Hello,

We build carts and roller tables for factories and warehouses, and our customers now ask for a robot to move the carts. We want a low, one-way latent towing robot: it follows magnetic tape on the floor, drives under a waiting cart, hooks on and tows it away. We expect to sell 300 a year from our catalogue. Each may cost us €8,500 to build.

It tows 1,200 kg, which rolls on the cart's own casters and takes a steady pull of 560 N on the level. It should reach 40 m/min, start on a 1 % slope and take the full load round curves of 650 mm radius. Floors are dry indoor concrete with dips and steps of up to 8 mm. A charge must last seven hours with the usual stops. One person should be able to change the battery from the side. Our charging posts press their brushes on the robot's right side, 200 mm above the floor.

The tunnel under our carts is 435 mm wide and 345 mm high. The catch takes a 30 mm pin. Its underside is 305 mm above the floor, and the pin must enter it by at least 25 mm. It sits in one of two places, 805 mm apart along the cart, and the robot has to stop at the same mark for both. The parking bays allow a length of 1,550 mm, and our service hoists lift 180 kg.

People walk in the same aisles, so the robot will be assessed to ISO 3691-4. If it dies under a cart, someone must be able to free the cart and push the robot away by hand.

We have a fabrication and machine shop with an assembly hall. Castings, forgings, extrusions, plastics, rubber, gears, electronics and surface treatment come from regular suppliers.

Regards

# The design

**What 1,200 kg asks of a light robot**

The robot carries none of the load, so grip is the problem. The steady pull is 560 N. A 1 % slope adds 1,200 x 9.81 x 0.01 = 118 N, which makes 678 N at the pin. I take a friction of 0.8 for rubber on dry concrete and put 1,100 N on the driven tyres, so the slope start needs 678 / 1,100 = 0.62.

The pull also acts high up, about 325 mm above the floor, and tips the robot backward. Over the 974 mm between front and rear wheels it takes 560 x 325 / 974 = 187 N off the front casters. They carry about 280 N, so the nose would lift at a little over 800 N. A limit of 700 N would leave the slope start only 6 N in hand, as the robot's own weight adds 16, so the drivers allow 750. That keeps 30 N on the casters and needs a friction of 750 / 1,100 = 0.68.

**Steering without a steering motor**

The simplest layout has two fixed drive wheels amidships and casters at the corners. It loses because of the cart. A pull of 560 N at 30 degrees, on a pin 553 mm behind the drive axle, turns the body with 280 x 0.553 = 155 N m. On a 260 mm track the wheels would have to answer with 596 N each way, on top of 242 N of traction. That is 838 N at one wheel, where the motor is rated for 440.

So both drive wheels sit in a unit that swivels 90 degrees each way, and two fixed wheels at the tail take the side pull. The difference between the drive wheels steers the unit. This saves a steering motor and its driver, which the cost aim welcomes. With 557 mm from swivel to rear axle, a 650 mm curve needs asin(557 / 650) = 59 degrees.

**Two catches, two pins**

The catches lie 805 mm apart and the stopping mark is the same, so there are two equal pin units. The rear pin stands almost over the fixed axle, which puts the front one 252 mm ahead of the swivel.

Each 30 mm pin of hardened shafting slides in two lined bronze bushes, 46 mm between centres. A screw actuator would stall whenever the pin met the cart's frame. Here two springs raise the pin with at least 72 N, and a 25 mm crank only pushes it down, so a blocked pin just waits. Drawing it down under full pull takes about 14 N m, with friction of 0.3 in a dry catch and 0.15 in the bushes. The worm motor is rated at 15 and peaks at 27, which leaves room for a rougher catch.

**Fitting the drive between the walls**

Each wheel gets a 48 V, 400 W brushless gearmotor with a 20:1 gearhead. Two of these in line would take 360 mm, and with two 45 mm wheels 450, but the walls leave 410. They therefore lie side by side, ahead of and behind the axle, each driving its wheel through 36 and 54 teeth. The total is 30:1. That gives 1.27 x 30 = 38 N m, about 33 after losses, against 678 x 0.075 / 2 = 25 N m for the slope start. At 3,000 rpm the 150 mm wheels run at 47 m/min.

The drive box hangs on a rock axis with 2.5 degrees each way, or 11 mm between the wheels. The tyres are solid rubber, bonded to steel hubs, for their grip.

**Pressing the wheels down, and lifting them**

A hinged arm is the cheap suspension. With its hinge 168 mm high and 260 mm from the swivel, a 560 N pull would add or remove 560 x 168 / 260 = 362 N of tyre load. Instead, a carriage slides on four 25 mm rods in long ball bushings. Four soft springs of 2.29 N/mm, compressed 79 mm, give 724 N, and the unit's weight brings this to 1,100 N. An 8 mm dip costs only 73 N. Ring nuts adjust the load by 80 N each way.

For pushing by hand, a worm gearmotor with a 15 mm crank lifts the carriage by 20 mm. It needs about 1,146 x 0.015 = 17 N m and is rated at 25. Plugged holes in the right wall lead to hand shafts on this motor and both pin motors.

**A frame that leaves the width free**

Frame rails of 40 mm extrusion would leave 336 mm inside a 416 mm body, and the swivelling unit needs a well of 384. So the body is the frame: 3 mm walls with rolled shoulders, a 6 mm floor and 5 mm bulkheads, all laser-cut S235 and welded. Three hundred a year suits this well, and walls this long and thin can't be sand-cast. Welding moves the plate, so the four rod feet are faced and bored together afterwards.

The nose and tail caps are vacuum-formed ABS, which needs one cheap tool each; the nose's wall leans 1 degree for draft. The lamp lenses are printed. The deck covers are 3 mm aluminium and lift off in sections.

A separate electrics bay 224 mm long would bring the robot to 1,624 mm, over the limit. The switchgear and controller board therefore stand above the front casters.

**Battery from the side**

A 48 V, 40 Ah pack of 19 kg lies in a drawer on full-extension rails behind a door in the left wall. It meets its connector as the drawer shuts. The drive unit is lifted first, so that the robot stands on its outer wheels. The charging contacts sit in the right wall, 200 mm up.

**Stopping for people**

A bought safety scanner looks out through a slot in the nose. It starts a steered ramp of 0.4 m/s², about 2 s from full speed, before torque is removed. Two stop buttons and two bumper switches drop a pair of contactors in series, which cut all five drives. Spring-applied brakes then hold 2 x 0.5 x 30 / 0.075 = 400 N, against about 133 N for the train on the slope.

**Cables and order of assembly**

The 48 V supply runs along the left wall and most other long cables along the right. Five cables pass down the hollow spindle. A quarter turn each way needs no slip rings.

The frame is welded, bored and coated, then gets its casters. Rods, carriage, springs and lift follow. The drive unit is built on a bench and raised from below. Then come pin units, bumper, scanner, electrics, drawer and covers. With the robot on a hoist, a wheel comes off its shaft and drops through a notch in the floor.

**Check against the brief**

- Tunnel: met at rest. Width is 422 mm over the nose screws, and the stop buttons reach 294 mm under the catch at 305. That leaves 6 mm a side, so whether the robot follows the tape closely enough is to be tested.
- Catch: met. The raised pin ends at 340 mm, 35 into the catch and, on a level floor, 5 below the cart's frame. With the robot in an 8 mm dip, 27 remain in the catch. On a step it can touch the frame, and gives way on its springs. The pins are 805 mm apart.
- Length: met, 1,400 of 1,550 mm.
- Mass: to be weighed. The pieces add up to about 160 kg without the cables, and the wheel loads to 161; both are under 180.
- Level pull and speed: met by calculation, at 21 of 33 N m and 47 m/min against 40.
- Slope start: not shown yet, even on a dry, even floor. With the robot's own weight it takes 678 + 16 = 694 N. The 750 N limit leaves 56 to set 1,360 kg moving, at 0.04 m/s², and takes 28 of the motors' 33 N m. In an 8 mm dip the full 750 N need a friction of 0.73. That grip is still to be tested, and so is whether the cart's casters start at their steady pull. Casters usually start harder than they roll, and a tenth more uses up those 56 N. What starting pull do the carts need? If it is 616 N or more, the tyre load and the weight at the nose must grow, within the 19 kg left under the hoists' limit. With the drive wheels up on an 8 mm step the front casters lose another 42 N, and a stuck cart can then lift the nose by about 4 mm, until the springs ease. A wet floor will not do.
- Full load round 650 mm: missed on the front pin. On the rear pin I estimate 44 N m of roll, and the outer wheels hold 280 x 0.135 + 200 x 0.165 = 71. The front pin manages only about 245 N there, some 500 kg, and takes the full load from about 1,500 mm radius. Ballast would break the mass limit. The controller must cap the pull by pin and swivel angle, so that an overloaded robot stalls before it heels; this cap isn't in the model yet and needs testing. May carts with the front catch get a second one for the rear pin?
- Dips and steps of 8 mm: missed from rest, otherwise to be tested. The travel is enough, with 10 mm of droop and 11 mm of rock, but from rest under the full pull the tyres lack the grip to climb a sharp 8 mm step, so it must be taken rolling. A scanner stop can leave it there: may sharp steps on the route be ramped at 1 % or less, since the cart's wheels must climb them too? The gear guards clear the floor by only 14.5 mm.
- Seven hours: to be tested. 1,920 Wh at an assumed mean of 250 W is 7.7 hours. The full pull at 40 m/min takes 373 W at the tyres alone, so the buyer's share of towing time must confirm that mean, or the pack must grow.
- Charging height: met, with the contacts centred at 200 mm.
- Battery change: the drawer's 356 mm of travel bring the pack clear of the wall. Whether one person may lift 19 kg from handles 221 mm above the floor is to be worked out to ISO 11228-1; if not, a lifting aid is needed.
- Dead robot: missed under carts with closed sides, to be tested under the others. A socket spanner lowers the pins and lifts the wheels, but it needs access to the robot's right side under the cart. Closed cart sides shut it out, so the hand shafts must also be reachable from one end; how to lead them there, past the battery drawer and the wheels, is to be worked out.
- ISO 3691-4: to be assessed. The bumper has only 10 mm of travel on its rods, behind 52 mm of foam at its middle, so it backs up the scanner and cannot absorb a full-speed hit. The scanner's field therefore reaches 1.2 m ahead of the bumper at full speed: the stop takes 0.77 m, a response of 0.1 s another 0.08, and 0.35 stay in hand. This is still to be proven with the full load.
- Cost: not costed; it must be priced against the €8,500 before release. Passive steering, laser-cut sheet, formed covers and catalogue drives serve it.

**Before release**

The model that follows still lacks a way to reach the hand shafts from one end. This, the cap on the pull, the battery lift, the cost and the proof of the scanner's field with the full load hold up its release; catches, ramps, starting pull and towing time wait for the buyer.

design.py (build123d, millimetres) builds the pieces and their assembly, and ends with product, the parts list, where each made piece names the folder of its shop programs. Its other words: bodies: what moves as one, the first standing still; joins: how the copies of a body hold; joints: a tree, each at 0 in the pose drawn; stops: copies that meet at the end of a range; loops: pins that close a linkage; couples: gears, screws, belts and cables; followers: pushed along until they touch; rolls: how it runs on the floor; springs: their two ends; cables: drawn only; order: each copy with the way it comes from, and how far; show: about six seconds of the product at work; along: threaded on before the wire is fixed; carries: the load of its use; yearly: how many are made in a year; spec: the ratings, loads, sizes and flows of such a product; drives: what moves each axis; tools: tool points with their payload. Part 1 of 4:

FILE: design.py
"""Latent towing AGV: a one-way tape-guided tugger for 1200 kg carts, with two tow pins. The nose points to -x; its left side is -y."""
import functools
import math

from build123d import *


# ---- Body
HALF = 208                      # outside of the side walls; the rub strips make it 420
WALL = 3
INSIDE = HALF - WALL
SKIRT_Z, DECK_Z, DECK_T = 50, 290, 3
UNDER_DECK = DECK_Z - DECK_T
SHOULDER_R, SHOULDER_ANGLE = 27, 60
SHOULDER_Z = DECK_Z - SHOULDER_R * math.sin(math.radians(SHOULDER_ANGLE))
DECK_HALF = 192
SEAM = 1
EDGE_BREAK = 0.3                # milled on the cut edges of walls, lip, floor plate, slot floor, lid, decks and bumper bar; their solids keep square edges
NOSE_X, NOSE_R, NOSE_CORNER, NOSE_SEAM_X = -678, 330, 45, -420
LAND = 4                        # flat between two rolled arcs
TAIL_X, TAIL_SEAM_X, TAIL_R = 690, 667, 24
SKIRT_X, LIP_Z = -555, 90
STRIP_Z, STRIP_H, STRIP_T = 112, 14, 2
TOOLING_HOLES = [(x, STRIP_Z + STRIP_H / 2) for x in (-380, -90, 200, 600)]   # they hold a wall while its edges are milled; the rub strips close them
DOOR_X, DOOR_TOP = (245, 536), 256
FINGER_SLOT = (388, 79, 84, 22)  # x, z, length, width
DOOR_SCREW_Z = 243

# ---- Nose
SHELL_T, NOSE_DRAFT, DRAFT_Z = 3, 1, 260   # draft for the forming tool
NOSE_FOOT_Z, RIM_DROP, RIM_R = 131, 39, 9
SLOT_Z, ARCH_X, ARCH_END_X = 166, -480, NOSE_SEAM_X - 6
NOTCH_Z, NOTCH_HALF, LOBE_Y = 188, 76, 92
LENS_Z, LENS_Y, LENS_TAPER_X, LENS_END_X = 182, 102, -530, -492
LENS_BACK = 4
LED_COUNT, LED_ENDS, LED_DOME = 11, (-540, -110), (7, 0.8)   # a dome over each LED: x of the last and y of the first; diameter and height
NOSE_SCREW_X, NOSE_SCREW_Z = -450, 249
TAB_T = 5
LID_X, LID_R, LID_CORNER = -592, 220, 78
POST_X, POST_Y = -574, 62
SCANNER_X, SCANNER_SIZE, SCANNER_PITCH = -632, (80, 80, 95), 60
LINER_PATH = [(-424, -198), (-545, -150), (-588, -62), (-588, 62), (-545, 150), (-424, 198)]
LINER_T, LINER_TOP, SCANNER_SHELF_T = 2, 212, 3
TAIL_LENS_Y, TAIL_LENS_Z, TAIL_LENS_R = 150, (122, 146), 4

# ---- Control panel
RECESS_X, RECESS_R, RECESS_HALF, RECESS_REAR = -560, 200, 181, -308
TONGUE_X, TONGUE_HALF = -531, (54, 65)
PANEL_Z, PANEL_T = 277, 2
PANEL_TOP = PANEL_Z + PANEL_T
STUDS = [(-301, y) for y in (-120, 120)] + [(-540, y) for y in (-30, 30)] + [(-487, y) for y in (-165, 165)]
SCREEN_X, BEZEL, DISPLAY, SCREEN_CUTOUT = -421, (142, 190, 5), (86, 146), (122, 168)
SCREEN_SCREWS = [(SCREEN_X + x, y) for x in (-45, 45) for y in (-90, 90)]
BUTTON_X, BUTTON_Y, CUP_D, CUP_BORE, CUP_THREAD, CUP_DEPTH = -427, 139, 58, 44, 50, 12
PANEL_POSTS = [(BUTTON_X, y) for y in (-183, 183)]   # they take a blow on the buttons
PANEL_HOLE, PANEL_NOTCH = 22.3, (3.2, 13)   # IEC 60947-5-1 mounting hole; the width and reach of its notch
SELECTOR, RESET, START, SERVICE = (-374, 118), (-326, 16), (-327, -21), (-483, 147)
MAIN_SWITCH, MAIN_SWITCH_D, MAIN_SWITCH_HEAD = (604, -166), 30, 38
MAIN_SWITCH_Z, ANGLE_T = 284, 3   # the switch stands on the frame, so that the deck lifts off over it

# ---- Frame
FLOOR_Z, FLOOR_T = 54, 6
FLOOR_TOP = FLOOR_Z + FLOOR_T
NOSE_FLOOR_Z, NOSE_FLOOR_T, SHELF_Z, SHELF_Y = 102, 8, 128, 112
NOSE_FLOOR_TOP, SHELF_TOP = NOSE_FLOOR_Z + NOSE_FLOOR_T, SHELF_Z + FLOOR_T
BULKHEAD_T, BULKHEAD_FLANGE, FLANGE_HALF = 5, 42, 184
FRONT_BULKHEAD_X, MID_BULKHEAD_X, REAR_BULKHEAD_X = -292, 240, 541   # the outer face of each bend
TAIL_PLATE_X = TAIL_SEAM_X - WALL
COVER_X = [FRONT_BULKHEAD_X + 22, MID_BULKHEAD_X + 22, REAR_BULKHEAD_X - 22, TAIL_SEAM_X]
COVER_SCREW_Y, COVER_EDGE = 150, 8.5
BIG_WAY, SMALL_WAY, LAMP_WAY = (166, 190, 60), (120, 250, 36), (172, 165, 20)   # y, z, diameter: power on the left, signals on the right
MIDDLE_WAY = (0, 197)           # y, z: a small grommet in the front bulkhead
TAIL_SCREWS = [(y, z) for y in (-120, 120) for z in (90, 240)]
CASTER_X, CASTER_Y, CASTER_D, CASTER_TRAIL, CASTER_HOLES = -400, 135, 75, 28, (70, 60)
REAR_X, REAR_Y, REAR_D, REAR_HOLES = 602, 165, 100, (80, 60)
READER_X, SPEAKER_X, RADIO_X = -400, -505, -550
CHARGER, CHARGER_FACE = (390, 200), (88, 60)   # x, z: in the right wall, clear of every wheel's track
HAND_HOLE = 25                  # in the right wall, for a socket spanner on each hand shaft
FUSE_X, FUSE_Y, FUSE_POLE = 584, -154, 13
DRIVER_X, DRIVER_Y = -195, (-130, -170)
CART_SENSOR_Y, CART_SENSOR_Z, CART_EYE_X = 122, 255, -238
PLATE_X, PLATE_SIZE, PLATE_Z, PLATE_T = -413, (224, 304), 120, 3
PLATE_POSTS = [(PLATE_X + x, y) for x in (-55, 100) for y in (-143, 143)]
BOARD_AT, BOARD_SIZE, BOARD_Z, BOARD_T = (-410, 74), (200, 120), PLATE_Z + PLATE_T + 10, 1.6
BOARD_HOLES = [(x, y) for x in (-95, 0, 95) for y in (-55, 55)]
RAIL_Y, RAIL_LENGTH = -82, 236
RAIL_SCREWS = [(PLATE_X + x, RAIL_Y) for x in (-98, 98)]
BOARD_POSTS = [(BOARD_AT[0] + x, BOARD_AT[1] + y) for x, y in BOARD_HOLES]

# ---- Bumper
BUMPER_X, BUMPER_R, BUMPER_HALF, BUMPER_Z = -710, 460, 210, (50, 88)
BAR_X, BAR_T, BAR_FLAT, BAR_SWEEP = -658, 6, 120, 38
BUMPER_ROD_Y, BUMPER_ROD_Z, BUMPER_ROD_D, BUMPER_TRAVEL = 95, 69, 12, 10
EYE_X, EYE_D, EYE_PIN, BUMPER_LUG_T = -641, 18, (8, 28), 5   # each rod is pinned between two lugs of the bar
BRACKET_X, BRACKET_HALF, BRACKET_H, BUMPER_BUSH = (-607, -537), 150, 50, (14, 15)   # a crossmember of flat bar, with two bushes for each rod
BRACKET_SCREWS = [(BRACKET_X[0] + 12, 0), (BRACKET_X[1] - 12, 0)]
SWITCH_X, SWITCH_ANGLE_W = -497, 50   # the rear face and the width of a bumper switch's angle
SWITCH_ANGLE_SCREWS = [(SWITCH_X - 22, y) for y in (-16, 16)]

# ---- Battery drawer
SLIDE_T, SLIDE_H, SLIDE_Y, SLIDE_Z, DRAWER_TRAVEL = 16, 50, (-204, 146), 100, 356   # telescopic rails of three members
SLIDE_SCREW_Y, TRAY_SCREW_Y = (-192, -122, 122), (-170, -30, 110)
SLIDE_GAP, SLIDE_FLOAT = 6, 3   # the rear rail stands on an angle, this far from its bulkhead; slots in the floor let it find the tray by this much each way
SLIDE_X = (DOOR_X[0], DOOR_X[1] - SLIDE_GAP - ANGLE_T)
SLIDE_FEET, SLIDE_WASHER = [(SLIDE_X[1] - 14, y) for y in (-180, -30, 120)], (5.3, 15, 1.2)
TRAY_X, TRAY_END, TRAY_T, TRAY_H, TRAY_Z = (SLIDE_X[0] + SLIDE_T, SLIDE_X[1] - SLIDE_T), 145, 2, 60, 66
DOOR_MIDDLE = sum(DOOR_X) / 2
POCKET = (110, 22, 42)          # length, depth and height of the room behind the finger slot
BATTERY, BATTERY_Y = (235, 320, 160), -18
BATTERY_X = sum(TRAY_X) / 2
BATTERY_LOW = TRAY_Z + TRAY_T
BATTERY_TOP = BATTERY_LOW + BATTERY[2]
BATTERY_POSTS = [(BATTERY_X + s * 45, BATTERY_Y + s * 130) for s in (-1, 1)]   # the pack drops onto two cones, and is screwed to them from above
CONE_D, CONE_H, CONE_TIP, CONE_HOLE, CONE_THREAD = 20, 30, (11, 12), 10, 15
HANDLE_Y, HANDLE_WELL, HANDLE_D = 105, (130, 76, 42), 12   # a bar over a well at each end: 29 for the fingers
DOCK_Y, DOCK_Z, DOCK_NOSE = 170, 95, (40, 24, 14)   # the connector that the battery slides onto

# ---- Tow pins
PIN_X, PIN_D, PIN_STROKE = (-207, 598), 30, 50
OVERTRAVEL = 2                  # left to the stop when a crank is at its dead centre
GUIDE_BOSS, GUIDE_D, GUIDE_Z, GUIDE_FOOT = 76, 112, 277, 219
GUIDE_DECK_SCREWS = [(x, y) for x in (-34, 34) for y in (-34, 34)]
GUIDE_SCREWS = [(x, y) for x in (-18, 18) for y in (-43, 43)]
BASE_SIZE, BASE_T = (100, 184), 8
BASE_TOP = FLOOR_TOP + BASE_T
BASE_SCREWS = [(x, y) for x in (-30, 30) for y in (-35, 35)]
CHEEK_Y, CHEEK_T, CHEEK_FOOT_X, CHEEK_FOOT_Y = 60, 5, 40, 82
BLOCK_SIZE, PIN_ROD_X, PIN_ROD_D = (100, 84, 20), 39, 10
BLOCK_DOWN = GUIDE_FOOT - PIN_STROKE - BLOCK_SIZE[2]
PIN_CRANK, PIN_ROLLER_D = PIN_STROKE / 2, 16
PIN_CRANK_Z = GUIDE_FOOT + PIN_ROLLER_D / 2 - PIN_CRANK
PIN_FLAT = (8.4, 1.5)           # length and depth of the seat that the set screw stands in
PIN_MOTOR_SCREWS = [(x, z) for x in (-20, 20) for z in (-26, 26)]
PIN_GEAR_T, PIN_PLUG_DROP, HAND_HEXAGON = 44, 24, (13, 14)   # a hand shaft's width across flats and its length
SENSOR_X, SENSOR_Z = 37, (BLOCK_DOWN + 1.5, GUIDE_FOOT - 1.5)   # each sees the block only at the end of its stroke
PIN_SPRING = dict(wire=1.4, outer=15, active_coils=36, free_length=215, fitted_length=BLOCK_DOWN + PIN_STROKE - BASE_TOP)

# ---- Drive unit, about the swivel axis
SWIVEL_X, SWIVEL_RANGE = 45, 90
WELL_D, WELL_STEP_X = (384, 352), 90   # the well is wider in front, where the tape sensor sweeps
WHEEL_NOTCH = (156, 370)        # room in the floor to draw each wheel off its shaft and let it down
WHEEL_D, WHEEL_W, TRACK, RIM_D = 150, 45, 260, 126
AXLE_Z = WHEEL_D / 2
MODULE, WHEEL_TEETH, PINION_TEETH, GEAR_W, GEAR_Y = 2, 54, 36, 15, 88
MOTOR_X = MODULE * (WHEEL_TEETH + PINION_TEETH) / 2
MOTOR_SCREWS = [(MOTOR_X + x, z) for x in (-31, 31) for z in (-31, 31)]
SIDE_Y, SIDE_T, BOX_HALF, BOX_Z, BOX_T = 76, 10, 132, (30, 124), 8
BOX_TOP = BOX_Z[1] + BOX_T
BOX_SCREW_X = (-44, 0, MOTOR_X)
BOX_SCREWS = [(s * x, s * (SIDE_Y + SIDE_T / 2)) for x in BOX_SCREW_X for s in (-1, 1)]
TIES, TIE_D, TIE_LOBE, TIE_THREAD = [(x, 33) for x in (-36, 36)], 14, 10, 18   # x, z: two cross ties close the box under the axle
AXLE_D, HOUSING_D, HOUSING_Y, HOUSING_PCD, HUB_END = 20, 62, 30, 75, 132
ROCK_Z, ROCK_RANGE, PIVOT_X, PIVOT_SIZE = 146, 2.5, 36, (20, 62, 8)   # the rock takes 11 mm between the wheels
PIVOT_SCREWS = [(s * (PIVOT_X + PIVOT_SIZE[0] / 2), y) for s in (-1, 1) for y in (-22, 22)]
GUARD_R, GUARD_HALF, GUARD_WALL, GUARD_END = 60.5, 42.5, 2, 106
GUARD_SCREWS = [(-51, 39), (50, -41)]   # along, and down from the axle
TAPE_X, TAPE_Z, TAPE_SCREW_Y, TAPE_PLUG_Y, TAPE_T = -143, 30, 35, 64, 4
TAPE_BRACKET_SCREWS = [(-118, y) for y in (-35, 35)]
SPINDLE_D, SPINDLE_BORE, SPINDLE_TOP, HEAD_D = 40, 27, 230, 70
CARRIAGE_Z, CARRIAGE_T = 168, 10
CARRIAGE_TOP = CARRIAGE_Z + CARRIAGE_T
ROD_X, ROD_Y = (-145, 115), 160   # the rear pair stands ahead of the lift motor and its hand shaft
RODS = [(x, s * ROD_Y) for x in ROD_X for s in (-1, 1)]
DROOP, LIFT, ROD_D, ROD_TOP = 10, 20, 25, 272
ROD_SPIGOT, ROD_FOOT_D, ROD_FOOT_HOLE = 16, 44, 30   # the four feet are welded in, then faced and bored in one set-up
ROD_WASHER = (8.4, 23, 4)       # DIN 6340, hardened: it bridges the foot's bore, which is wider than the screw's head
# LMF25LUU, for 43 N m of tilt: each takes 38 N m with the unit lifted, and 22 N m at the rated pull.
BUSHING_D, BUSHING_L, BUSHING_FLANGE, BUSHING_PCD, BUSHING_TOP = 40, 112, 62, 51, CARRIAGE_TOP + 8
BUSHING_SEAT = BUSHING_D + 0.5   # the bushings find their rods before their screws are tightened
SWIVEL_HOUSING_D, SWIVEL_PCD, SWIVEL_H, SWIVEL_BORE = 84, 98, 40, 62
DISC_Z, DISC_TEETH, ENCODER_TEETH, DISC_W, DISC_HUB = CARRIAGE_Z + SWIVEL_H + 2, 120, 40, 6, 10
ENCODER_R, ENCODER_ANGLE, ENCODER_Z = (DISC_TEETH + ENCODER_TEETH) / 2, 42, 203
ENCODER_POSTS = [(30, y) for y in (-12, 12)]
STOP_R, STOP_D, STOP_H, BUFFER_D, BUFFER_H = 88, 18, 24, 26, 16
STOP_ANGLE = 180 - SWIVEL_RANGE - 2 * math.degrees(math.asin((STOP_D + BUFFER_D) / 4 / STOP_R))
LIFT_CRANK, LIFT_Z, LIFT_ROLLER_D, STIRRUP_X, STIRRUP_Y = (DROOP + LIFT) / 2, 240, 19, 99, 37
LIFT_ANGLE = math.degrees(math.asin((LIFT - LIFT_CRANK) / LIFT_CRANK))   # the crank's angle below level when its roller touches
LIFT_CASE, LIFT_CENTRES, LIFT_PCD, LIFT_THREAD = (58, 80, 97), 30, 65, 11   # worm gear NMRV 030, with the worm below
LIFT_FACE_X = MID_BULKHEAD_X - LIFT_CASE[0]
LIFT_WORM = (MID_BULKHEAD_X - LIFT_CASE[0] / 2, LIFT_Z - LIFT_CENTRES)   # x, z
CAP_D, CAP_T, CAP_THREAD = 32, 10, 32   # each spring's cap is M32 x 1.5 for this length, and a ring nut on it sets the preload
SPRING_NUT, SPRING_NUT_Z = (48, 9), 264
# Long, soft springs, 2.29 N/mm each: with the unit's weight they put 1100 N on the tyres, and 1010 N in a hollow of 10 mm.
# The nuts go 9 up and down, which is 80 N each way; they are set on a scale under the drive wheels.
DRIVE_SPRING = dict(wire=3.2, outer=42, active_coils=8, free_length=157, fitted_length=SPRING_NUT_Z - BUSHING_TOP)
BUMPER_SPRING = dict(wire=1.4, outer=16, active_coils=5, free_length=36, fitted_length=25)

PITCH = {3: 0.5, 4: 0.7, 5: 0.8, 6: 1, 8: 1.25, 10: 1.5, 16: 2}
CLEAR = {3: 3.4, 4: 4.5, 5: 5.5, 6: 6.6, 8: 9}
UP, DOWN, FORE, AFT, LEFT, RIGHT = (0, 0, 1), (0, 0, -1), (-1, 0, 0), (1, 0, 0), (0, -1, 0), (0, 1, 0)
ON_FLOOR = (Align.CENTER, Align.CENTER, Align.MIN)


# ======== Features that many pieces share
def at(x, y, z, way=UP):
    """A place whose z axis points the given way."""
    return Plane((x, y, z), x_dir=(0, 1, 0) if way[0] else (1, 0, 0), z_dir=way).location


def grid(centre, pitch):
    return [(centre[0] + i * pitch[0] / 2, centre[1] + j * pitch[1] / 2) for i in (-1, 1) for j in (-1, 1)]


def polar(radius, angle):
    return radius * math.cos(math.radians(angle)), radius * math.sin(math.radians(angle))


def ring_of(diameter, count, start=45):
    return [polar(diameter / 2, start + k * 360 / count) for k in range(count)]


def level(spots, z, way=UP):
    return [at(x, y, z, way) for x, y in spots]


def face_of(corners):
    face = Face(Wire.make_polygon([(*corner, 0) for corner in corners]))
    return face if face.normal_at().Z > 0 else -face


def rounded(length, width, radius):
    face = Face.make_rect(length, width)
    return face.fillet_2d(radius, face.vertices())


def block(x, y, z, mode=Mode.ADD):
    """A box between two values on each axis."""
    with Locations((min(x), min(y), min(z))):
        Box(abs(x[1] - x[0]), abs(y[1] - y[0]), abs(z[1] - z[0]), align=Align.MIN, mode=mode)


def boss(places, d, height, mode=Mode.ADD):
    with Locations(*places):
        Cylinder(d / 2, height, align=ON_FLOOR, mode=mode)


def holes(places, d, depth):
    with Locations(*places):
        Cylinder(d / 2, depth, align=(Align.CENTER, Align.CENTER, Align.MAX), mode=Mode.SUBTRACT)


def tapped(places, d, depth):
    """Blind threads: the tap drill goes three pitches deeper, and ends in its point."""
    core, drilled = d - PITCH[d], depth + 3 * PITCH[d]
    cutter = Solid.revolve(Plane.XZ * face_of([(0, 0), (d / 2, 0), (d / 2, -depth), (core / 2, -depth), (core / 2, -drilled), (0, -drilled - 0.3 * core)]), 360, Axis.Z)
    with Locations(*places):
        add(cutter, mode=Mode.SUBTRACT)


def countersunk(places, d, depth):
    """Seats for ISO 10642 heads."""
    shank, head = CLEAR[d] / 2 + (0.15 if d == 4 else 0), 1.12 * d
    cutter = Solid.revolve(Plane.XZ * face_of([(0, 0), (head, 0), (shank, shank - head), (shank, -depth), (0, -depth)]), 360, Axis.Z)
    with Locations(*places):
        add(cutter, mode=Mode.SUBTRACT)


def turned(*steps):
    """The half section of a round piece, from (diameter, z) corners; a third number chamfers that corner."""
    points = [Vector(step[0] / 2, step[1]) for step in steps]
    corners = []
    for k, (step, point) in enumerate(zip(steps, points)):
        beside = points[k - 1], points[(k + 1) % len(points)]
        corners += [point + (other - point).normalized() * step[2] for other in beside] if len(step) > 2 else [point]
    return Plane.XZ * face_of([(corner.X, corner.Y) for corner in corners])


def bent(path, thickness, radius):
    """The section of a sheet whose middle follows the path, with that inside radius at each bend."""
    points = [Vector(*point) for point in path]
    ways = [(b - a).normalized() for a, b in zip(points, points[1:])]
    left = [Vector(-way.Y, way.X) for way in ways]
    sides = []
    for off in (thickness / 2, -thickness / 2):
        last, edges = points[0] + left[0] * off, []
        for k, corner in enumerate(points[1:-1]):
            turn = math.asin(max(-1, min(1, ways[k].cross(ways[k + 1]).Z)))
            middle = radius + thickness / 2
            reach = middle * math.tan(abs(turn) / 2)
            start, end = corner - ways[k] * reach + left[k] * off, corner + ways[k + 1] * reach + left[k + 1] * off
            edges += [Edge.make_line(last, start), Edge.make_tangent_arc(start, ways[k], end)]
            last = end
        sides.append(edges + [Edge.make_line(last, points[-1] + left[-1] * off)])
    ends = [Edge.make_line(points[k] + left[k] * (thickness / 2), points[k] - left[k] * (thickness / 2)) for k in (0, -1)]
    return Face(Wire(sides[0] + sides[1] + ends))


def prism(face, plane, start, end):
    """Extrudes a section that is drawn on the plane, from one offset to another."""
    return Solid.extrude(plane.offset(start) * face, plane.z_dir * (end - start))


def plan(apex, front_r, corner_r, half, rear, inset=0.0):
    """A nose in plan: a wide arc, two round corners and straight sides back to x = rear."""
    angle = math.degrees(math.asin((half - corner_r) / math.hypot(front_r - corner_r, LAND)) - math.atan2(LAND, front_r - corner_r))
    out, along = Vector(polar(1, 180 - angle)), Vector(polar(1, 90 - angle))
    a = Vector(apex + front_r, 0) + out * (front_r - inset)
    b = a + along * LAND
    c = b - out * (corner_r - inset) + Vector(0, corner_r - inset)
    d, flip = Vector(rear, c.Y), lambda v: Vector(v.X, -v.Y)
    edges = [Edge.make_three_point_arc(flip(a), (apex + inset, 0), a), Edge.make_line(d, flip(d))]
    for side in (lambda v: v, flip):
        edges += [Edge.make_line(side(a), side(b)), Edge.make_tangent_arc(side(b), side(along), side(c)), Edge.make_line(side(c), side(d))]
    face = Face(Wire(edges))
    return face if face.normal_at().Z > 0 else -face


def nose_plan(inset, rear=NOSE_SEAM_X):
    return plan(NOSE_X, NOSE_R, NOSE_CORNER, HALF, rear, inset)


def lid_plan(inset, rear=COVER_X[0] - SEAM / 2):
    return plan(LID_X, LID_R, LID_CORNER, DECK_HALF, rear, inset)


def recess_plan(grow=0.0, tongue=True):
    """The control recess: an arc in front, square behind, and a tongue of the lid in the arc's middle."""
    with BuildSketch() as sketch:
        with Locations((RECESS_X + RECESS_R, 0)):
            Circle(RECESS_R + grow)
        with Locations((RECESS_REAR + grow, 0)):
            Rectangle(400, 2 * (RECESS_HALF + min(grow, 8)), align=(Align.MAX, Align.CENTER), mode=Mode.INTERSECT)
            Rectangle(80, 2 * (RECESS_HALF + min(grow, 8)), align=(Align.MAX, Align.CENTER))
        if tongue:
            narrow, wide = TONGUE_HALF[0], 2 * TONGUE_HALF[1] - TONGUE_HALF[0]
            add(face_of([(TONGUE_X, -narrow), (TONGUE_X, narrow), (TONGUE_X - 36, wide), (TONGUE_X - 36, -wide)]), mode=Mode.SUBTRACT)
    return sketch.sketch.face()


# ======== Nose, tail and covers
NOSE_HUB = Vector(NOSE_SEAM_X + 15, 0)
NOSE_FAN = [0, 9, 18, 25, 30, 34, 37, 40, 43, 46, 49, 53, 58, 64, 71, 78, 84, 90]   # degrees from straight ahead


@functools.cache
def nose_profile(angle):
    """The cover's outside along one ray from NOSE_HUB: foot, top of the wall, middle and end of the rim's round, and the slope's top."""
    ray = Axis(NOSE_HUB, Vector(polar(1, 180 - angle)))
    reach = lambda face: max((p - NOSE_HUB).dot(ray.direction) for edge in face.edges() for p in edge.find_intersection_points(ray))
    outer = [reach(nose_plan((z - DRAFT_Z) * math.tan(math.radians(NOSE_DRAFT)), 0)) for z in (NOSE_FOOT_Z - 12, DRAFT_Z)]
    wall = lambda z: outer[1] + (outer[0] - outer[1]) * (DRAFT_Z - z) / (DRAFT_Z - NOSE_FOOT_Z + 12)
    crest = reach(lid_plan(-SEAM - 1.5, 0))
    gap = outer[1] - crest
    rim_z = DECK_Z - RIM_DROP * (1 - math.exp(-gap / 69))
    radius = RIM_R + (SHOULDER_R - RIM_R) * math.exp((13.5 - gap) / 20)
    corner, foot, top = Vector(wall(rim_z), rim_z), Vector(outer[0], NOSE_FOOT_Z - 12), Vector(crest, DECK_Z)
    down, up = (foot - corner).normalized(), (top - corner).normalized()
    half_angle, between = math.acos(down.dot(up)) / 2, (down + up).normalized()
    tangent = radius / math.tan(half_angle)
    points = [foot, corner + down * tangent, corner + between * (radius / math.sin(half_angle) - radius), corner + up * tangent, top + up * 9]
    return [NOSE_HUB + ray.direction * p.X + Vector(0, 0, p.Y) for p in points], [ray.direction * v.X + Vector(0, 0, v.Y) for v in (-down, -down, up - down, up, up)]


def nose_section(angle, depth):
    """That profile, moved into the shell by depth."""
    points, ways = nose_profile(angle)
    across = [Vector(1, 0, 0) * math.copysign(1, angle) if abs(angle) == 90 else b - a for a, b in zip(nose_profile(max(angle - 0.5, -90))[0], nose_profile(min(angle + 0.5, 90))[0])]
    return [p + side.cross(way).normalized() * depth for p, way, side in zip(points, ways, across)]


def profile_edges(p):
    return [Edge.make_line(p[0], p[1]), Edge.make_three_point_arc(*p[1:4]), Edge.make_line(p[3], p[4])]


@functools.cache
def nose_shell(outer=0.0, inner=SHELL_T):
    """The lofted skin between two depths."""
    wires = []
    for angle in [-a for a in NOSE_FAN[:0:-1]] + NOSE_FAN:
        a, b = nose_section(angle, outer), nose_section(angle, inner)
        wires.append(Wire([*profile_edges(a), Edge.make_line(a[4], b[4]), *profile_edges(b[::-1]), Edge.make_line(b[0], a[0])]))
    return Solid.make_loft(wires)


def lens_side():
    """A nose light from the side: full height round the corner, then tapering to half that height at its end."""
    return [(LENS_END_X, SLOT_Z), (LENS_END_X, SLOT_Z + 8), (LENS_TAPER_X, LENS_Z), (NOSE_X - 10, LENS_Z), (NOSE_X - 10, SLOT_Z)]


def make_nose_cover():
    with BuildPart() as cover:
        add(nose_shell())
        block((NOSE_X - 10, NOSE_SEAM_X - SEAM), (-250, 250), (NOSE_FOOT_Z, DECK_Z), Mode.INTERSECT)
        add(prism(lid_plan(-SEAM), Plane.XY, SHOULDER_Z, DECK_Z + 5), mode=Mode.SUBTRACT)
        with BuildSketch(Plane.XZ):   # the scanner slot and its arch
            with BuildLine():
                arch = TangentArc((ARCH_X, SLOT_Z), (ARCH_END_X, NOSE_FOOT_Z), tangent=(1, 0))
                Polyline(arch @ 1, (ARCH_END_X, 100), (NOSE_X - 10, 100), (NOSE_X - 10, SLOT_Z), arch @ 0)
            make_face()
        extrude(amount=250, both=True, mode=Mode.SUBTRACT)
        for start, end in ((LENS_Y, 250), (-250, -LENS_Y)):
            add(prism(face_of(lens_side()), Plane.XZ, start, end), mode=Mode.SUBTRACT)
        notch = [(-LOBE_Y, SLOT_Z), (-NOTCH_HALF, NOTCH_Z), (NOTCH_HALF, NOTCH_Z), (LOBE_Y, SLOT_Z), (0, SLOT_Z - 5)]
        add(prism(face_of(notch), Plane.YZ, NOSE_X - 10, SCANNER_X), mode=Mode.SUBTRACT)
        holes([at(NOSE_SCREW_X, s * (HALF + 2), NOSE_SCREW_Z, (0, s, 0)) for s in (-1, 1)], CLEAR[5], 8)
    return cover.part


def nose_inset(z):
    return (z - DRAFT_Z) * math.tan(math.radians(NOSE_DRAFT))


def nose_band(outer, inner, low, high):
    return prism(nose_plan(outer), Plane.XY, low, high) - prism(nose_plan(inner, 0), Plane.XY, low - 1, high + 1)


LENS_SEAT = nose_inset(LENS_Z + 8) + SHELL_T + 0.05


def led_places(inset):
    """Evenly spaced round the left corner, each facing outward."""
    corner = Pos(NOSE_X - 10, -250, -1) * Solid.make_box(LED_ENDS[0] - NOSE_X + 10, 250 + LED_ENDS[1], 2)
    rim = Wire([part for edge in nose_plan(inset).edges() if (cut := edge & corner) for part in cut.edges()])
    places = []
    for k in range(LED_COUNT):
        spot, across = rim.position_at(k / (LED_COUNT - 1)), rim.tangent_at(k / (LED_COUNT - 1)).cross(Vector(UP))
        places.append(Plane(spot + Vector(0, 0, (SLOT_Z + LENS_Z) / 2), x_dir=UP, z_dir=across if across.Y < 0 else -across).location)
    return places


def make_nose_lens_left():
    with BuildPart() as lens:
        add(nose_band(nose_inset(SLOT_Z) - 0.5, LENS_SEAT + 1, SLOT_Z, LENS_Z))
        add(prism(face_of([(x - 0.3, z) for x, z in lens_side()]), Plane.XZ, LENS_Y + 0.3, 250), mode=Mode.INTERSECT)
        add(nose_band(LENS_SEAT, LENS_SEAT + LENS_BACK, SLOT_Z, LENS_Z + 8))   # bonding flange
        block((NOSE_X, LENS_END_X - 0.3), (-250, -LENS_Y - 0.3), (SLOT_Z, DECK_Z), Mode.INTERSECT)
        dome, places = round_part((0, -1), (LED_DOME[0], -1), (*LED_DOME, 0.6), (0, LED_DOME[1])), led_places(nose_inset(SLOT_Z) - 0.5)
        with Locations(*places):
            add(dome)
    return lens.part


def make_nose_lens_right():
    return mirror(make_nose_lens_left(), Plane.XZ)


def make_nose_strip_left():
    with BuildPart() as strip:
        add(nose_band(LENS_SEAT + LENS_BACK, LENS_SEAT + LENS_BACK + 2, SLOT_Z + 3, LENS_Z - 3))
        block((NOSE_X, LENS_TAPER_X), (-250, -LENS_Y - 4), (SLOT_Z, DECK_Z), Mode.INTERSECT)
    return strip.part


def make_nose_strip_right():
    return mirror(make_nose_strip_left(), Plane.XZ)


LUG_T = 10


def make_nose_lug_right():
    """Bonded under the cover's top, and clamped between post and lid."""
    with BuildPart() as lug:
        block((POST_X - 34, POST_X + 8), (POST_Y - 12, POST_Y + 12), (UNDER_DECK - LUG_T, UNDER_DECK))
        add(nose_shell(-12, SHELL_T + 0.05), mode=Mode.SUBTRACT)
        holes([at(POST_X, POST_Y, UNDER_DECK)], CLEAR[4], LUG_T)
    return lug.part


def make_nose_lug_left():
    return mirror(make_nose_lug_right(), Plane.XZ)


def tail_body(inset, front=TAIL_SEAM_X - 20, bottom=SKIRT_Z - 40):
    with BuildPart() as body:
        block((front, TAIL_X - inset), (inset - HALF, HALF - inset), (bottom, DECK_Z - inset))
        fillet([e for e in body.edges() if e.center().X > front + 1 and e.center().Z > bottom + 1], TAIL_R - inset)
    return body.part


def tail_window(s, play=0.0):
    """The notch for a lens, about its middle height."""
    outline = rounded(2 * (HALF - TAIL_LENS_Y - play), TAIL_LENS_Z[1] - TAIL_LENS_Z[0] - 2 * play, TAIL_LENS_R - play)
    return Pos(0, s * HALF, 0) * prism(outline, Plane.YZ, TAIL_SEAM_X + play, TAIL_X + 1)


def make_tail_cap():
    with BuildPart() as cap:
        add(tail_body(0))
        add(tail_body(SHELL_T), mode=Mode.SUBTRACT)
        block((TAIL_SEAM_X, TAIL_X), (-HALF, HALF), (SKIRT_Z, DECK_Z), Mode.INTERSECT)
        for s in (-1, 1):
            add(Pos(0, 0, sum(TAIL_LENS_Z) / 2) * tail_window(s), mode=Mode.SUBTRACT)
        countersunk([at(TAIL_X, y, z, AFT) for y, z in TAIL_SCREWS], 4, SHELL_T)
    return cap.part


def make_tail_lens():
    """The right corner's lens about its middle height; turned over, it is the left one."""
    high, middle = (TAIL_LENS_Z[1] - TAIL_LENS_Z[0]) / 2, sum(TAIL_LENS_Z) / 2
    with BuildPart() as lens:
        add(Pos(0, 0, -middle) * tail_body(0))
        add(tail_window(1, SEAM / 2), mode=Mode.INTERSECT)
        flange = Pos(0, 0, -middle) * tail_body(SHELL_T) & Pos(TAIL_SEAM_X + SEAM / 2, TAIL_LENS_Y - 8, -high - 6) * Solid.make_box(30, 80, 2 * high + 12)
        add(flange)
        add(Pos(0, 0, -middle) * tail_body(SHELL_T + 2), mode=Mode.SUBTRACT)
    return lens.part


def cover_screws(*xs):
    return [(x, y) for x in xs for y in (-COVER_SCREW_Y, COVER_SCREW_Y)]


def pin_screws(k):
    return [(PIN_X[k] + x, y) for x, y in GUIDE_DECK_SCREWS]


LID_SCREWS = cover_screws(COVER_X[0] - COVER_EDGE) + [(POST_X, y) for y in (-POST_Y, POST_Y)]
DECK_SCREWS = [cover_screws(COVER_X[k] + COVER_EDGE, COVER_X[k + 1] - COVER_EDGE) for k in (0, 1)] + [cover_screws(COVER_X[2] + COVER_EDGE)]


def make_panel_lid():
    with BuildPart() as lid:
        add(prism(lid_plan(0), Plane.XY, UNDER_DECK, DECK_Z))
        add(prism(recess_plan(), Plane.XY, UNDER_DECK, DECK_Z), mode=Mode.SUBTRACT)
        countersunk(level(LID_SCREWS, DECK_Z), 4, DECK_T)
        holes(level(STUDS, DECK_Z), 3, DECK_T)
    return lid.part


def deck_cover(k):
    block((COVER_X[k] + SEAM / 2, COVER_X[k + 1] - SEAM / 2), (-DECK_HALF, DECK_HALF), (UNDER_DECK, DECK_Z))
    countersunk(level(DECK_SCREWS[k], DECK_Z), 4, DECK_T)


def make_front_deck():
    with BuildPart() as deck:
        deck_cover(0)
        holes([at(PIN_X[0], 0, DECK_Z)], GUIDE_BOSS + 1.5, DECK_T)
        countersunk(level(pin_screws(0), DECK_Z), 4, DECK_T)
        holes([at(CART_EYE_X, CART_SENSOR_Y, DECK_Z)], 14, DECK_T)   # the cart sensor's window
    return deck.part


def make_battery_deck():
    with BuildPart() as deck:
        deck_cover(1)
    return deck.part


def make_rear_deck():
    with BuildPart() as deck:
        deck_cover(2)
        holes([at(PIN_X[1], 0, DECK_Z)], GUIDE_BOSS + 1.5, DECK_T)
        countersunk(level(pin_screws(1), DECK_Z), 4, DECK_T)
        holes([at(*MAIN_SWITCH, DECK_Z)], MAIN_SWITCH_HEAD + 1, DECK_T)
    return deck.part


SEAL_X = (NOSE_SEAM_X, TAIL_SEAM_X - SEAM)


def deck_seal():
    """Stuck to the right shoulder's edge, about its own middle."""
    spot = lambda r, angle: (HALF - SHOULDER_R + polar(r, angle)[0], SHOULDER_Z + polar(r, angle)[1])
    top, under, squeezed = spot(SHOULDER_R - 0.3, SHOULDER_ANGLE), spot(SHOULDER_R - WALL, SHOULDER_ANGLE - 10), DECK_HALF - 1.1
    section = [(squeezed, top[1]), top, spot(SHOULDER_R - WALL, SHOULDER_ANGLE), under, (under[0], UNDER_DECK - 3), (DECK_HALF - 2.5, UNDER_DECK - 3), (DECK_HALF - 2.5, UNDER_DECK), (squeezed, UNDER_DECK)]
    with BuildPart() as seal:
        add(prism(face_of(section), Plane.YZ, (SEAL_X[0] - SEAL_X[1]) / 2, (SEAL_X[1] - SEAL_X[0]) / 2))
    return seal.part


MAIN_ANGLE_SCREWS = [(MAIN_SWITCH[1] + y, MAIN_SWITCH_Z - 40) for y in (-10, 10)]


def make_main_switch_angle():
    x, z = TAIL_PLATE_X - ANGLE_T / 2, MAIN_SWITCH_Z - ANGLE_T / 2
    with BuildPart() as angle:
        add(Pos(0, MAIN_SWITCH[1]) * prism(bent([(x, MAIN_SWITCH_Z - 50), (x, z), (MAIN_SWITCH[0] - 22, z)], ANGLE_T, ANGLE_T), Plane.XZ, -21, 21))
        holes([at(*MAIN_SWITCH, MAIN_SWITCH_Z)], MAIN_SWITCH_D + 0.5, ANGLE_T)
        holes([at(TAIL_PLATE_X, y, z, AFT) for y, z in MAIN_ANGLE_SCREWS], 4, ANGLE_T)
    return angle.part


def make_panel_frame():
    """Bedded in silicone on both faces, so that the recess is a tight tray."""
    with BuildPart() as frame:
        add(prism(recess_plan(14, False), Plane.XY, PANEL_TOP, UNDER_DECK))
        add(prism(recess_plan(), Plane.XY, PANEL_TOP, UNDER_DECK), mode=Mode.SUBTRACT)
        holes(level([(POST_X, y) for y in (-POST_Y, POST_Y)], UNDER_DECK), 34, 8)
        holes(level(STUDS, UNDER_DECK), 4, 8)
    return frame.part


def make_control_panel():
    with BuildPart() as panel:
        add(prism(recess_plan(14, False), Plane.XY, PANEL_Z, PANEL_TOP))
        with BuildSketch(Plane.XY.offset(PANEL_Z)):
            with Locations((SCREEN_X, 0)):
                RectangleRounded(*SCREEN_CUTOUT, 2)
        extrude(amount=PANEL_T, mode=Mode.SUBTRACT)
        holes(level([(POST_X, y) for y in (-POST_Y, POST_Y)], PANEL_TOP), 34, PANEL_T)
        holes(level([(BUTTON_X, y) for y in (-BUTTON_Y, BUTTON_Y)], PANEL_TOP), CUP_THREAD + 0.5, PANEL_T)
        holes(level([SELECTOR, START], PANEL_TOP), PANEL_HOLE, PANEL_T)
        holes(level([RESET, SERVICE], PANEL_TOP), 12.3, PANEL_T)
        holes(level(STUDS + SCREEN_SCREWS, PANEL_TOP), CLEAR[3], PANEL_T)
    return panel.part


def make_button_cup():
    """Sinks a stop button's foot, and leaves the rim of its head free to be twisted; M50 x 1.5 outside."""
    with BuildPart() as cup:
        revolve(turned((PANEL_HOLE, -CUP_DEPTH - 3), (CUP_THREAD, -CUP_DEPTH - 3, 1), (CUP_THREAD, -4), (CUP_THREAD - 2.2, -4), (CUP_THREAD - 2.2, 0), (CUP_D, 0), (CUP_D, 2, 0.6),
                       (CUP_BORE, 2, 1), (CUP_BORE, -CUP_DEPTH), (PANEL_HOLE, -CUP_DEPTH)), Axis.Z)
        block((0, PANEL_NOTCH[1]), (-PANEL_NOTCH[0] / 2, PANEL_NOTCH[0] / 2), (-CUP_DEPTH - 3, -CUP_DEPTH), Mode.SUBTRACT)
    return cup.part


def rub_strip(x0, x1, nose=False):
    """Drawn on the left wall; with nose, it runs on under the scanner slot."""
    top = STRIP_Z + STRIP_H
    front = [(NOSE_SEAM_X, top), (NOSE_SEAM_X - 12, STRIP_Z + 7), (SKIRT_X + 10, STRIP_Z + 4), (SKIRT_X + 10, STRIP_Z)] if nose else [(x0, top), (x0, STRIP_Z)]
    with BuildPart() as strip:
        add(prism(face_of([(x1, STRIP_Z), (x1, top), *front]), Plane.XZ, HALF, HALF + STRIP_T))
    return strip.part


def make_rub_strip_right():
    return rub_strip(NOSE_SEAM_X, TAIL_SEAM_X - 1, nose=True)


def make_rub_strip_left():
    return rub_strip(NOSE_SEAM_X, DOOR_X[0], nose=True)


def make_door_strip():
    return rub_strip(DOOR_X[0] + 1, DOOR_X[1] - 1)


def make_rear_strip():
    return rub_strip(DOOR_X[1], TAIL_SEAM_X - 1)


# ======== The welded frame
CHARGER_SCREWS = [(CHARGER[0] + x, CHARGER[1]) for x in (-55, 55)]
HAND_WAYS = [(PIN_X[0], PIN_CRANK_Z), LIFT_WORM, (PIN_X[1], PIN_CRANK_Z)]
LIFT_SCREWS = [(y, LIFT_Z + z) for y, z in ring_of(LIFT_PCD, 4)]


def side_wall(s):
    with BuildPart() as wall:
        with BuildSketch(Plane.YZ.offset(SKIRT_X)):
            centre = Vector(s * (HALF - SHOULDER_R), SHOULDER_Z)
            spot = lambda r, a: centre + Vector(s * polar(r, a)[0], polar(r, a)[1])
            with BuildLine():
                for r in (SHOULDER_R, SHOULDER_R - WALL):
                    ThreePointArc(*[spot(r, a * SHOULDER_ANGLE) for a in (0, 0.5, 1)])
                Line(spot(SHOULDER_R, SHOULDER_ANGLE), spot(SHOULDER_R - WALL, SHOULDER_ANGLE))
                Polyline(spot(SHOULDER_R, 0), (s * HALF, SKIRT_Z), (s * INSIDE, SKIRT_Z), spot(SHOULDER_R - WALL, 0))
            make_face()
        extrude(amount=TAIL_SEAM_X - SEAM - SKIRT_X, dir=AFT)
        slot = [(SKIRT_X, STRIP_Z), (SKIRT_X + 10, STRIP_Z + 4), (NOSE_SEAM_X - 12, STRIP_Z + 7), (NOSE_SEAM_X, STRIP_Z + STRIP_H), (NOSE_SEAM_X, DECK_Z + 1), (SKIRT_X, DECK_Z + 1)]
        add(prism(face_of(slot), Plane.XZ, -250, 250), mode=Mode.SUBTRACT)
        holes([at(x, s * HALF, z, (0, s, 0)) for x, z in TOOLING_HOLES], CLEAR[5], WALL)
        if s < 0:
            block(DOOR_X, (-HALF, -INSIDE), (SKIRT_Z, DOOR_TOP), Mode.SUBTRACT)
        else:   # the charging shoe's window and the holes for the hand shafts
            add(Pos(CHARGER[0], 0, CHARGER[1]) * prism(rounded(CHARGER_FACE[0] + 1, CHARGER_FACE[1] + 1, 4.5), Plane.XZ, -HALF, -INSIDE), mode=Mode.SUBTRACT)
            countersunk([at(x, HALF, z, RIGHT) for x, z in CHARGER_SCREWS], 4, WALL)
            holes([at(x, HALF, z, RIGHT) for x, z in HAND_WAYS], HAND_HOLE, WALL)
    return wall.part


def make_side_wall_left():
    return side_wall(-1)


def make_side_wall_right():
    return side_wall(1)


def make_nose_lip():
    with BuildPart() as lip:
        add(prism(nose_plan(0, SKIRT_X), Plane.XY, LIP_Z, STRIP_Z))
        add(prism(nose_plan(WALL), Plane.XY, LIP_Z, STRIP_Z), mode=Mode.SUBTRACT)
    return lip.part


def make_nose_tab():
    with BuildPart() as tab:
        with BuildSketch():
            with Locations((22, 0)):
                RectangleRounded(64, 18, 3)
            Circle(2.5, mode=Mode.SUBTRACT)
        extrude(amount=TAB_T)
    return tab.part


def make_door_tab():
    """Hangs behind the top of the battery opening: the door shuts against it, and is screwed to it."""
    with BuildPart() as tab:
        with BuildSketch():
            with Locations((0, 5)):
                RectangleRounded(40, 32, 3)
            Circle(2.5, mode=Mode.SUBTRACT)
        extrude(amount=TAB_T)
    return tab.part


CASTER_BOLTS = [spot for y in (-CASTER_Y, CASTER_Y) for spot in grid((CASTER_X, y), CASTER_HOLES)]
REAR_BOLTS = [spot for y in (-REAR_Y, REAR_Y) for spot in grid((REAR_X, y), REAR_HOLES)]
SCANNER_SCREWS = grid((SCANNER_X, 0), (SCANNER_PITCH, SCANNER_PITCH))
POSTS = [(POST_X, y) for y in (-POST_Y, POST_Y)]
BUMPER_SCREWS = [(x, s * BUMPER_ROD_Y + y) for s in (-1, 1) for x, y in BRACKET_SCREWS]
ANGLE_SCREWS = [(x, s * BUMPER_ROD_Y + y) for s in (-1, 1) for x, y in SWITCH_ANGLE_SCREWS]
READER_SCREWS = [(READER_X, y) for y in (-44, 44)]
SPEAKER_SCREWS = [(SPEAKER_X, y) for y in (-36, 36)]
RADIO_SCREWS = [(RADIO_X, y) for y in (-42, 42)]
FLOOR_WAY_D, FLOOR_WAYS = 20, [(-438, -24), (-457, -6)]   # cables from the bumper switches; from the speaker and the reader


def make_nose_floor():
    with BuildPart() as floor:
        add(prism(nose_plan(WALL, FRONT_BULKHEAD_X), Plane.XY, NOSE_FLOOR_Z, NOSE_FLOOR_TOP))
        for spots, d in ((CASTER_BOLTS, 6), (ANGLE_SCREWS, 5), (PLATE_POSTS + READER_SCREWS + SPEAKER_SCREWS + RADIO_SCREWS, 4), (POSTS + PANEL_POSTS, CLEAR[5]), (FLOOR_WAYS, FLOOR_WAY_D)):
            holes(level(spots, NOSE_FLOOR_TOP), d, NOSE_FLOOR_T)
        countersunk(level(BUMPER_SCREWS, NOSE_FLOOR_TOP), 8, NOSE_FLOOR_T)
    return floor.part


UNIT_SCREWS = [(pin + x, y) for pin in PIN_X for x, y in BASE_SCREWS]
ROD_SPOTS = [(SWIVEL_X + x, y) for x, y in RODS]
DRIVER_SCREWS = [(DRIVER_X + x, y) for y in DRIVER_Y for x in (-45, 45)]
DOCK_SCREWS = [(BATTERY_X + x, DOCK_Y) for x in (-32, 32)]
FUSE_SCREWS = [(FUSE_X, FUSE_Y + y) for y in (-28, 28)]

def drive_well():
    with BuildSketch() as well:
        Circle(WELL_D[0] / 2)
        with Locations((WELL_STEP_X, 0)):
            Rectangle(WELL_D[0], WELL_D[0], align=(Align.MIN, Align.CENTER), mode=Mode.SUBTRACT)
        Circle(WELL_D[1] / 2)
        RectangleRounded(*WHEEL_NOTCH, 5)
    return well.sketch.face()


def make_floor_plate():
    well = drive_well()
    with BuildPart() as floor:
        with BuildSketch(Plane.XY.offset(FLOOR_Z)):
            with Locations((FRONT_BULKHEAD_X, 0)):
                Rectangle(TAIL_SEAM_X - FRONT_BULKHEAD_X, 2 * INSIDE, align=(Align.MIN, Align.CENTER))
            with Locations((SWIVEL_X, 0)):
                add(well, mode=Mode.SUBTRACT)
            with Locations(*[(REAR_X, s * (REAR_Y + 5)) for s in (-1, 1)]):
                RectangleRounded(106, 92, 4, mode=Mode.SUBTRACT)
            with Locations((BATTERY_X, BATTERY_Y)):
                RectangleRounded(216, 290, 15, mode=Mode.SUBTRACT)
            with Locations(*SLIDE_FEET):
                SlotOverall(5 + 2 * SLIDE_FLOAT, FLOOR_T, mode=Mode.SUBTRACT)
        extrude(amount=FLOOR_T)
        for spots, d in ((UNIT_SCREWS, CLEAR[6]), (ROD_SPOTS, ROD_FOOT_HOLE), (DRIVER_SCREWS + DOCK_SCREWS, 4)):
            holes(level(spots, FLOOR_TOP), d, FLOOR_T)
    return floor.part


def make_wheel_shelf():
    with BuildPart() as shelf:
        block((REAR_BULKHEAD_X - REAR_X, TAIL_PLATE_X - REAR_X), (SHELF_Y - REAR_Y, INSIDE - REAR_Y), (-FLOOR_T / 2, FLOOR_T / 2))
        holes(level(grid((0, 0), REAR_HOLES), FLOOR_T / 2), 6, FLOOR_T)
        holes(level([(x - REAR_X, -y - REAR_Y) for x, y in FUSE_SCREWS], FLOOR_T / 2), 4, FLOOR_T)
    return shelf.part


def web_outline(top):
    """The frame's inside across, kept clear of the rolled shoulders."""
    right = [(INSIDE, FLOOR_TOP), (INSIDE, SHOULDER_Z - 4), (FLANGE_HALF, SHOULDER_Z + 4), (FLANGE_HALF, top)]
    return face_of(right + [(-y, z) for y, z in right[::-1]])


def bulkhead(x, way, screws_x, cable_way):
    """A web whose top is bent toward way, to carry two covers."""
    middle, top = x + way * BULKHEAD_T / 2, UNDER_DECK - BULKHEAD_T / 2
    add(prism(bent([(middle, FLOOR_TOP), (middle, top), (x + way * BULKHEAD_FLANGE, top)], BULKHEAD_T, BULKHEAD_T), Plane.XZ, -INSIDE, INSIDE))
    add(prism(web_outline(DECK_Z), Plane.YZ, x - 60, x + 60), mode=Mode.INTERSECT)
    holes(level(cover_screws(screws_x - COVER_EDGE, screws_x + COVER_EDGE), UNDER_DECK), 4, BULKHEAD_T + 1)
    holes([at(x + 10, s * cable_way[0], cable_way[1], AFT) for s in (-1, 1)], cable_way[2], 20)


def window(x, width, low, high):
    with Locations(at(x, 0, (low + high) / 2, AFT)):
        add(prism(rounded(width, high - low, 15), Plane.XY, -10, 10), mode=Mode.SUBTRACT)


CART_SENSOR_SCREWS = [(CART_SENSOR_Y, CART_SENSOR_Z + z) for z in (-10, 6)]


def make_front_bulkhead():
    with BuildPart() as wall:
        bulkhead(FRONT_BULKHEAD_X, 1, COVER_X[0], BIG_WAY)
        block((PIN_X[0] - GUIDE_D / 2 - 2, PIN_X[0]), (-108, 108), (UNDER_DECK - 10, DECK_Z), Mode.SUBTRACT)
        holes([at(FRONT_BULKHEAD_X, *MIDDLE_WAY, FORE)], SMALL_WAY[2], BULKHEAD_T)
        holes([at(FRONT_BULKHEAD_X, y, z, FORE) for y, z in CART_SENSOR_SCREWS], CLEAR[4], BULKHEAD_T)
    return wall.part


def make_middle_bulkhead():
    with BuildPart() as wall:
        bulkhead(MID_BULKHEAD_X, 1, COVER_X[1], SMALL_WAY)
        holes([at(MID_BULKHEAD_X, y, z, FORE) for y, z in LIFT_SCREWS], CLEAR[6], BULKHEAD_T)
        holes([at(MID_BULKHEAD_X, y, SLIDE_Z, FORE) for y in SLIDE_SCREW_Y], CLEAR[5], BULKHEAD_T)
    return wall.part


def make_rear_bulkhead():
    with BuildPart() as wall:
        bulkhead(REAR_BULKHEAD_X, -1, COVER_X[2], SMALL_WAY)
        window(REAR_BULKHEAD_X, 180, 75, 262)
    return wall.part


def make_tail_plate():
    with BuildPart() as plate:
        add(prism(web_outline(UNDER_DECK), Plane.YZ, TAIL_PLATE_X, TAIL_SEAM_X))
        window(TAIL_PLATE_X, 214, 80, 265)
        holes([at(TAIL_PLATE_X, y, z, FORE) for y, z in MAIN_ANGLE_SCREWS], CLEAR[4], WALL)
        holes([at(TAIL_PLATE_X, y, z, FORE) for y, z in TAIL_SCREWS], 4, WALL)
        holes([at(TAIL_PLATE_X, s * LAMP_WAY[0], LAMP_WAY[1], FORE) for s in (-1, 1)], LAMP_WAY[2], WALL)
    return plate.part


def make_slot_floor():
    with BuildPart() as floor:
        add(prism(nose_plan(WALL + 1, NOSE_SEAM_X + 4), Plane.XY, NOSE_FLOOR_TOP, NOSE_FLOOR_TOP + LINER_T))
        right = [(NOSE_SEAM_X + 4, 174), (BUTTON_X - 30, 174), (POST_X + 36, 142), (POST_X + 14, 90), (POST_X + 14, 52), (POST_X - 4, 46)]
        add(prism(face_of(right + [(x, -y) for x, y in right[::-1]]), Plane.XY, NOSE_FLOOR_TOP, DECK_Z), mode=Mode.SUBTRACT)
        holes(level(POSTS + PANEL_POSTS, NOSE_FLOOR_TOP + LINER_T), CLEAR[5], LINER_T)
    return floor.part


SCANNER_CABLE_Z = LINER_TOP - 16


def make_slot_wall():
    with BuildPart() as wall:
        add(prism(bent(LINER_PATH, LINER_T, 4), Plane.XY, NOSE_FLOOR_TOP + LINER_T, LINER_TOP))
        holes([at(LINER_PATH[2][0] + 3, 0, SCANNER_CABLE_Z, AFT)], 20, 6)
    return wall.part


def make_scanner_shelf():
    """The scanner hangs from it head down: its beam, 67 from its base, then lies in the slot."""
    with BuildPart() as shelf:
        add(Pos(SCANNER_X + 5, 0) * prism(rounded(86, 88, 8), Plane.XY, LINER_TOP, LINER_TOP + SCANNER_SHELF_T))
        holes(level(SCANNER_SCREWS, LINER_TOP + SCANNER_SHELF_T), CLEAR[5], SCANNER_SHELF_T)
    return shelf.part


def make_lid_post():
    length = UNDER_DECK - LUG_T - NOSE_FLOOR_TOP - LINER_T
    with BuildPart() as post:
        with BuildSketch():
            RegularPolygon(13 / 2, 6, major_radius=False)
        extrude(amount=length)
        tapped([at(0, 0, length)], 4, 10)
        tapped([at(0, 0, 0, DOWN)], 5, 12)
    return post.part


# ======== Bumper
def bar_path(shift=0.0, half=BUMPER_HALF - 12):
    """The bar's front face, or a line shift behind it."""
    knee = BAR_FLAT - shift * math.tan(math.radians(BAR_SWEEP / 2))
    end = BAR_X + shift + (half - knee) * math.tan(math.radians(BAR_SWEEP))
    return [(end, -half), (BAR_X + shift, -knee), (BAR_X + shift, knee), (end, half)]


def make_bumper():
    with BuildPart() as foam:
        with BuildSketch(Plane.XY.offset(BUMPER_Z[0])) as outline:
            back = bar_path(half=BUMPER_HALF)
            corner_x = BUMPER_X + BUMPER_R - math.sqrt(BUMPER_R ** 2 - BUMPER_HALF ** 2)
            with BuildLine():
                ThreePointArc((corner_x, -BUMPER_HALF), (BUMPER_X, 0), (corner_x, BUMPER_HALF))
                Polyline((corner_x, -BUMPER_HALF), *back, (corner_x, BUMPER_HALF))
            make_face()
            fillet(outline.vertices().group_by(Axis.X)[0], 12)
        extrude(amount=BUMPER_Z[1] - BUMPER_Z[0], dir=UP)
        fillet([e for e in foam.edges() if abs(e.tangent_at(0.5).Z) < 0.1 and (e.geom_type == GeomType.CIRCLE or abs(e.center().Y) > BUMPER_HALF - 1)], 8)
    return foam.part


def make_bumper_bar():
    with BuildPart() as bar:
        add(prism(bent(bar_path(BAR_T / 2), BAR_T, 8), Plane.XY, BUMPER_Z[0] + 3, BUMPER_Z[1] - 3))
    return bar.part


LUG_GAP = EYE_D + 0.4
EYE_END = BRACKET_X[0] - BUMPER_SPRING["fitted_length"]
ROD_END, BUMPER_SHANK = BRACKET_X[1] + 14, BUMPER_ROD_D - 0.04


def make_bumper_lug():
    """About its pin. The slot lets the bar swing when a corner is hit; the round end is the stop, and carries a crash straight into the block."""
    reach = BRACKET_X[0] - BUMPER_TRAVEL - EYE_X
    with BuildPart() as lug:
        with BuildSketch():
            Circle(reach)
            with Locations((BAR_X + BAR_T - EYE_X, 0)):
                Rectangle(2 * reach, 24, align=(Align.MIN, Align.CENTER), mode=Mode.INTERSECT)
            SlotOverall(EYE_PIN[0] + 1, EYE_PIN[0] + 0.2, rotation=90, mode=Mode.SUBTRACT)
        extrude(amount=BUMPER_LUG_T)
    return lug.part


def make_bumper_rod():
    """Its z is the robot's x. The head is the eye and the spring's seat; the tail is M8."""
    neck, shank = BRACKET_X[1], BUMPER_SHANK
    with BuildPart() as rod:
        revolve(turned((0, EYE_X - 9), (EYE_D, EYE_X - 9, 1), (EYE_D, EYE_END), (shank, EYE_END), (shank, neck, 0.5), (6.2, neck), (6.2, neck + 2.5), (8, neck + 2.5), (8, ROD_END, 0.9), (0, ROD_END)), Axis.Z)
        holes([at(0, EYE_D / 2, EYE_X, RIGHT)], EYE_PIN[0] - 0.02, EYE_D)
    return rod.part


POST_ACCESS = 13   # for the screws of the lid's posts


def make_bumper_bracket():
    """The nose's crossmember: it keeps both rods parallel, takes a crash, and holds the nose down against the pull."""
    with BuildPart() as bracket:
        block(BRACKET_X, (-BRACKET_HALF, BRACKET_HALF), (NOSE_FLOOR_Z - BRACKET_H, NOSE_FLOOR_Z))
        holes([at(BRACKET_X[0], s * BUMPER_ROD_Y, BUMPER_ROD_Z, FORE) for s in (-1, 1)], BUMPER_BUSH[0], BRACKET_X[1] - BRACKET_X[0])
        holes(level(POSTS, NOSE_FLOOR_Z), POST_ACCESS, BRACKET_H)
        tapped(level(BUMPER_SCREWS, NOSE_FLOOR_Z), 8, 15)
    return bracket.part


def make_bumper_switch_angle():
    x, z = SWITCH_X - ANGLE_T / 2, NOSE_FLOOR_Z - ANGLE_T / 2
    with BuildPart() as angle:
        add(prism(bent([(x, BUMPER_ROD_Z - 14), (x, z), (SWITCH_X - 32, z)], ANGLE_T, ANGLE_T), Plane.XZ, -SWITCH_ANGLE_W / 2, SWITCH_ANGLE_W / 2))
        holes([at(SWITCH_X, 0, BUMPER_ROD_Z, AFT)], 12.4, ANGLE_T)
        holes(level(SWITCH_ANGLE_SCREWS, NOSE_FLOOR_Z), CLEAR[5], ANGLE_T)
    return angle.part


def coil(sizes):
    with BuildPart() as spring:
        revolve(turned(*[(sizes["outer"] - 2 * a * sizes["wire"], b * sizes["fitted_length"]) for a, b in ((1, 0), (0, 0), (0, 1), (1, 1))]), Axis.Z)
    return spring.part


def make_bumper_spring():
    return coil(BUMPER_SPRING)
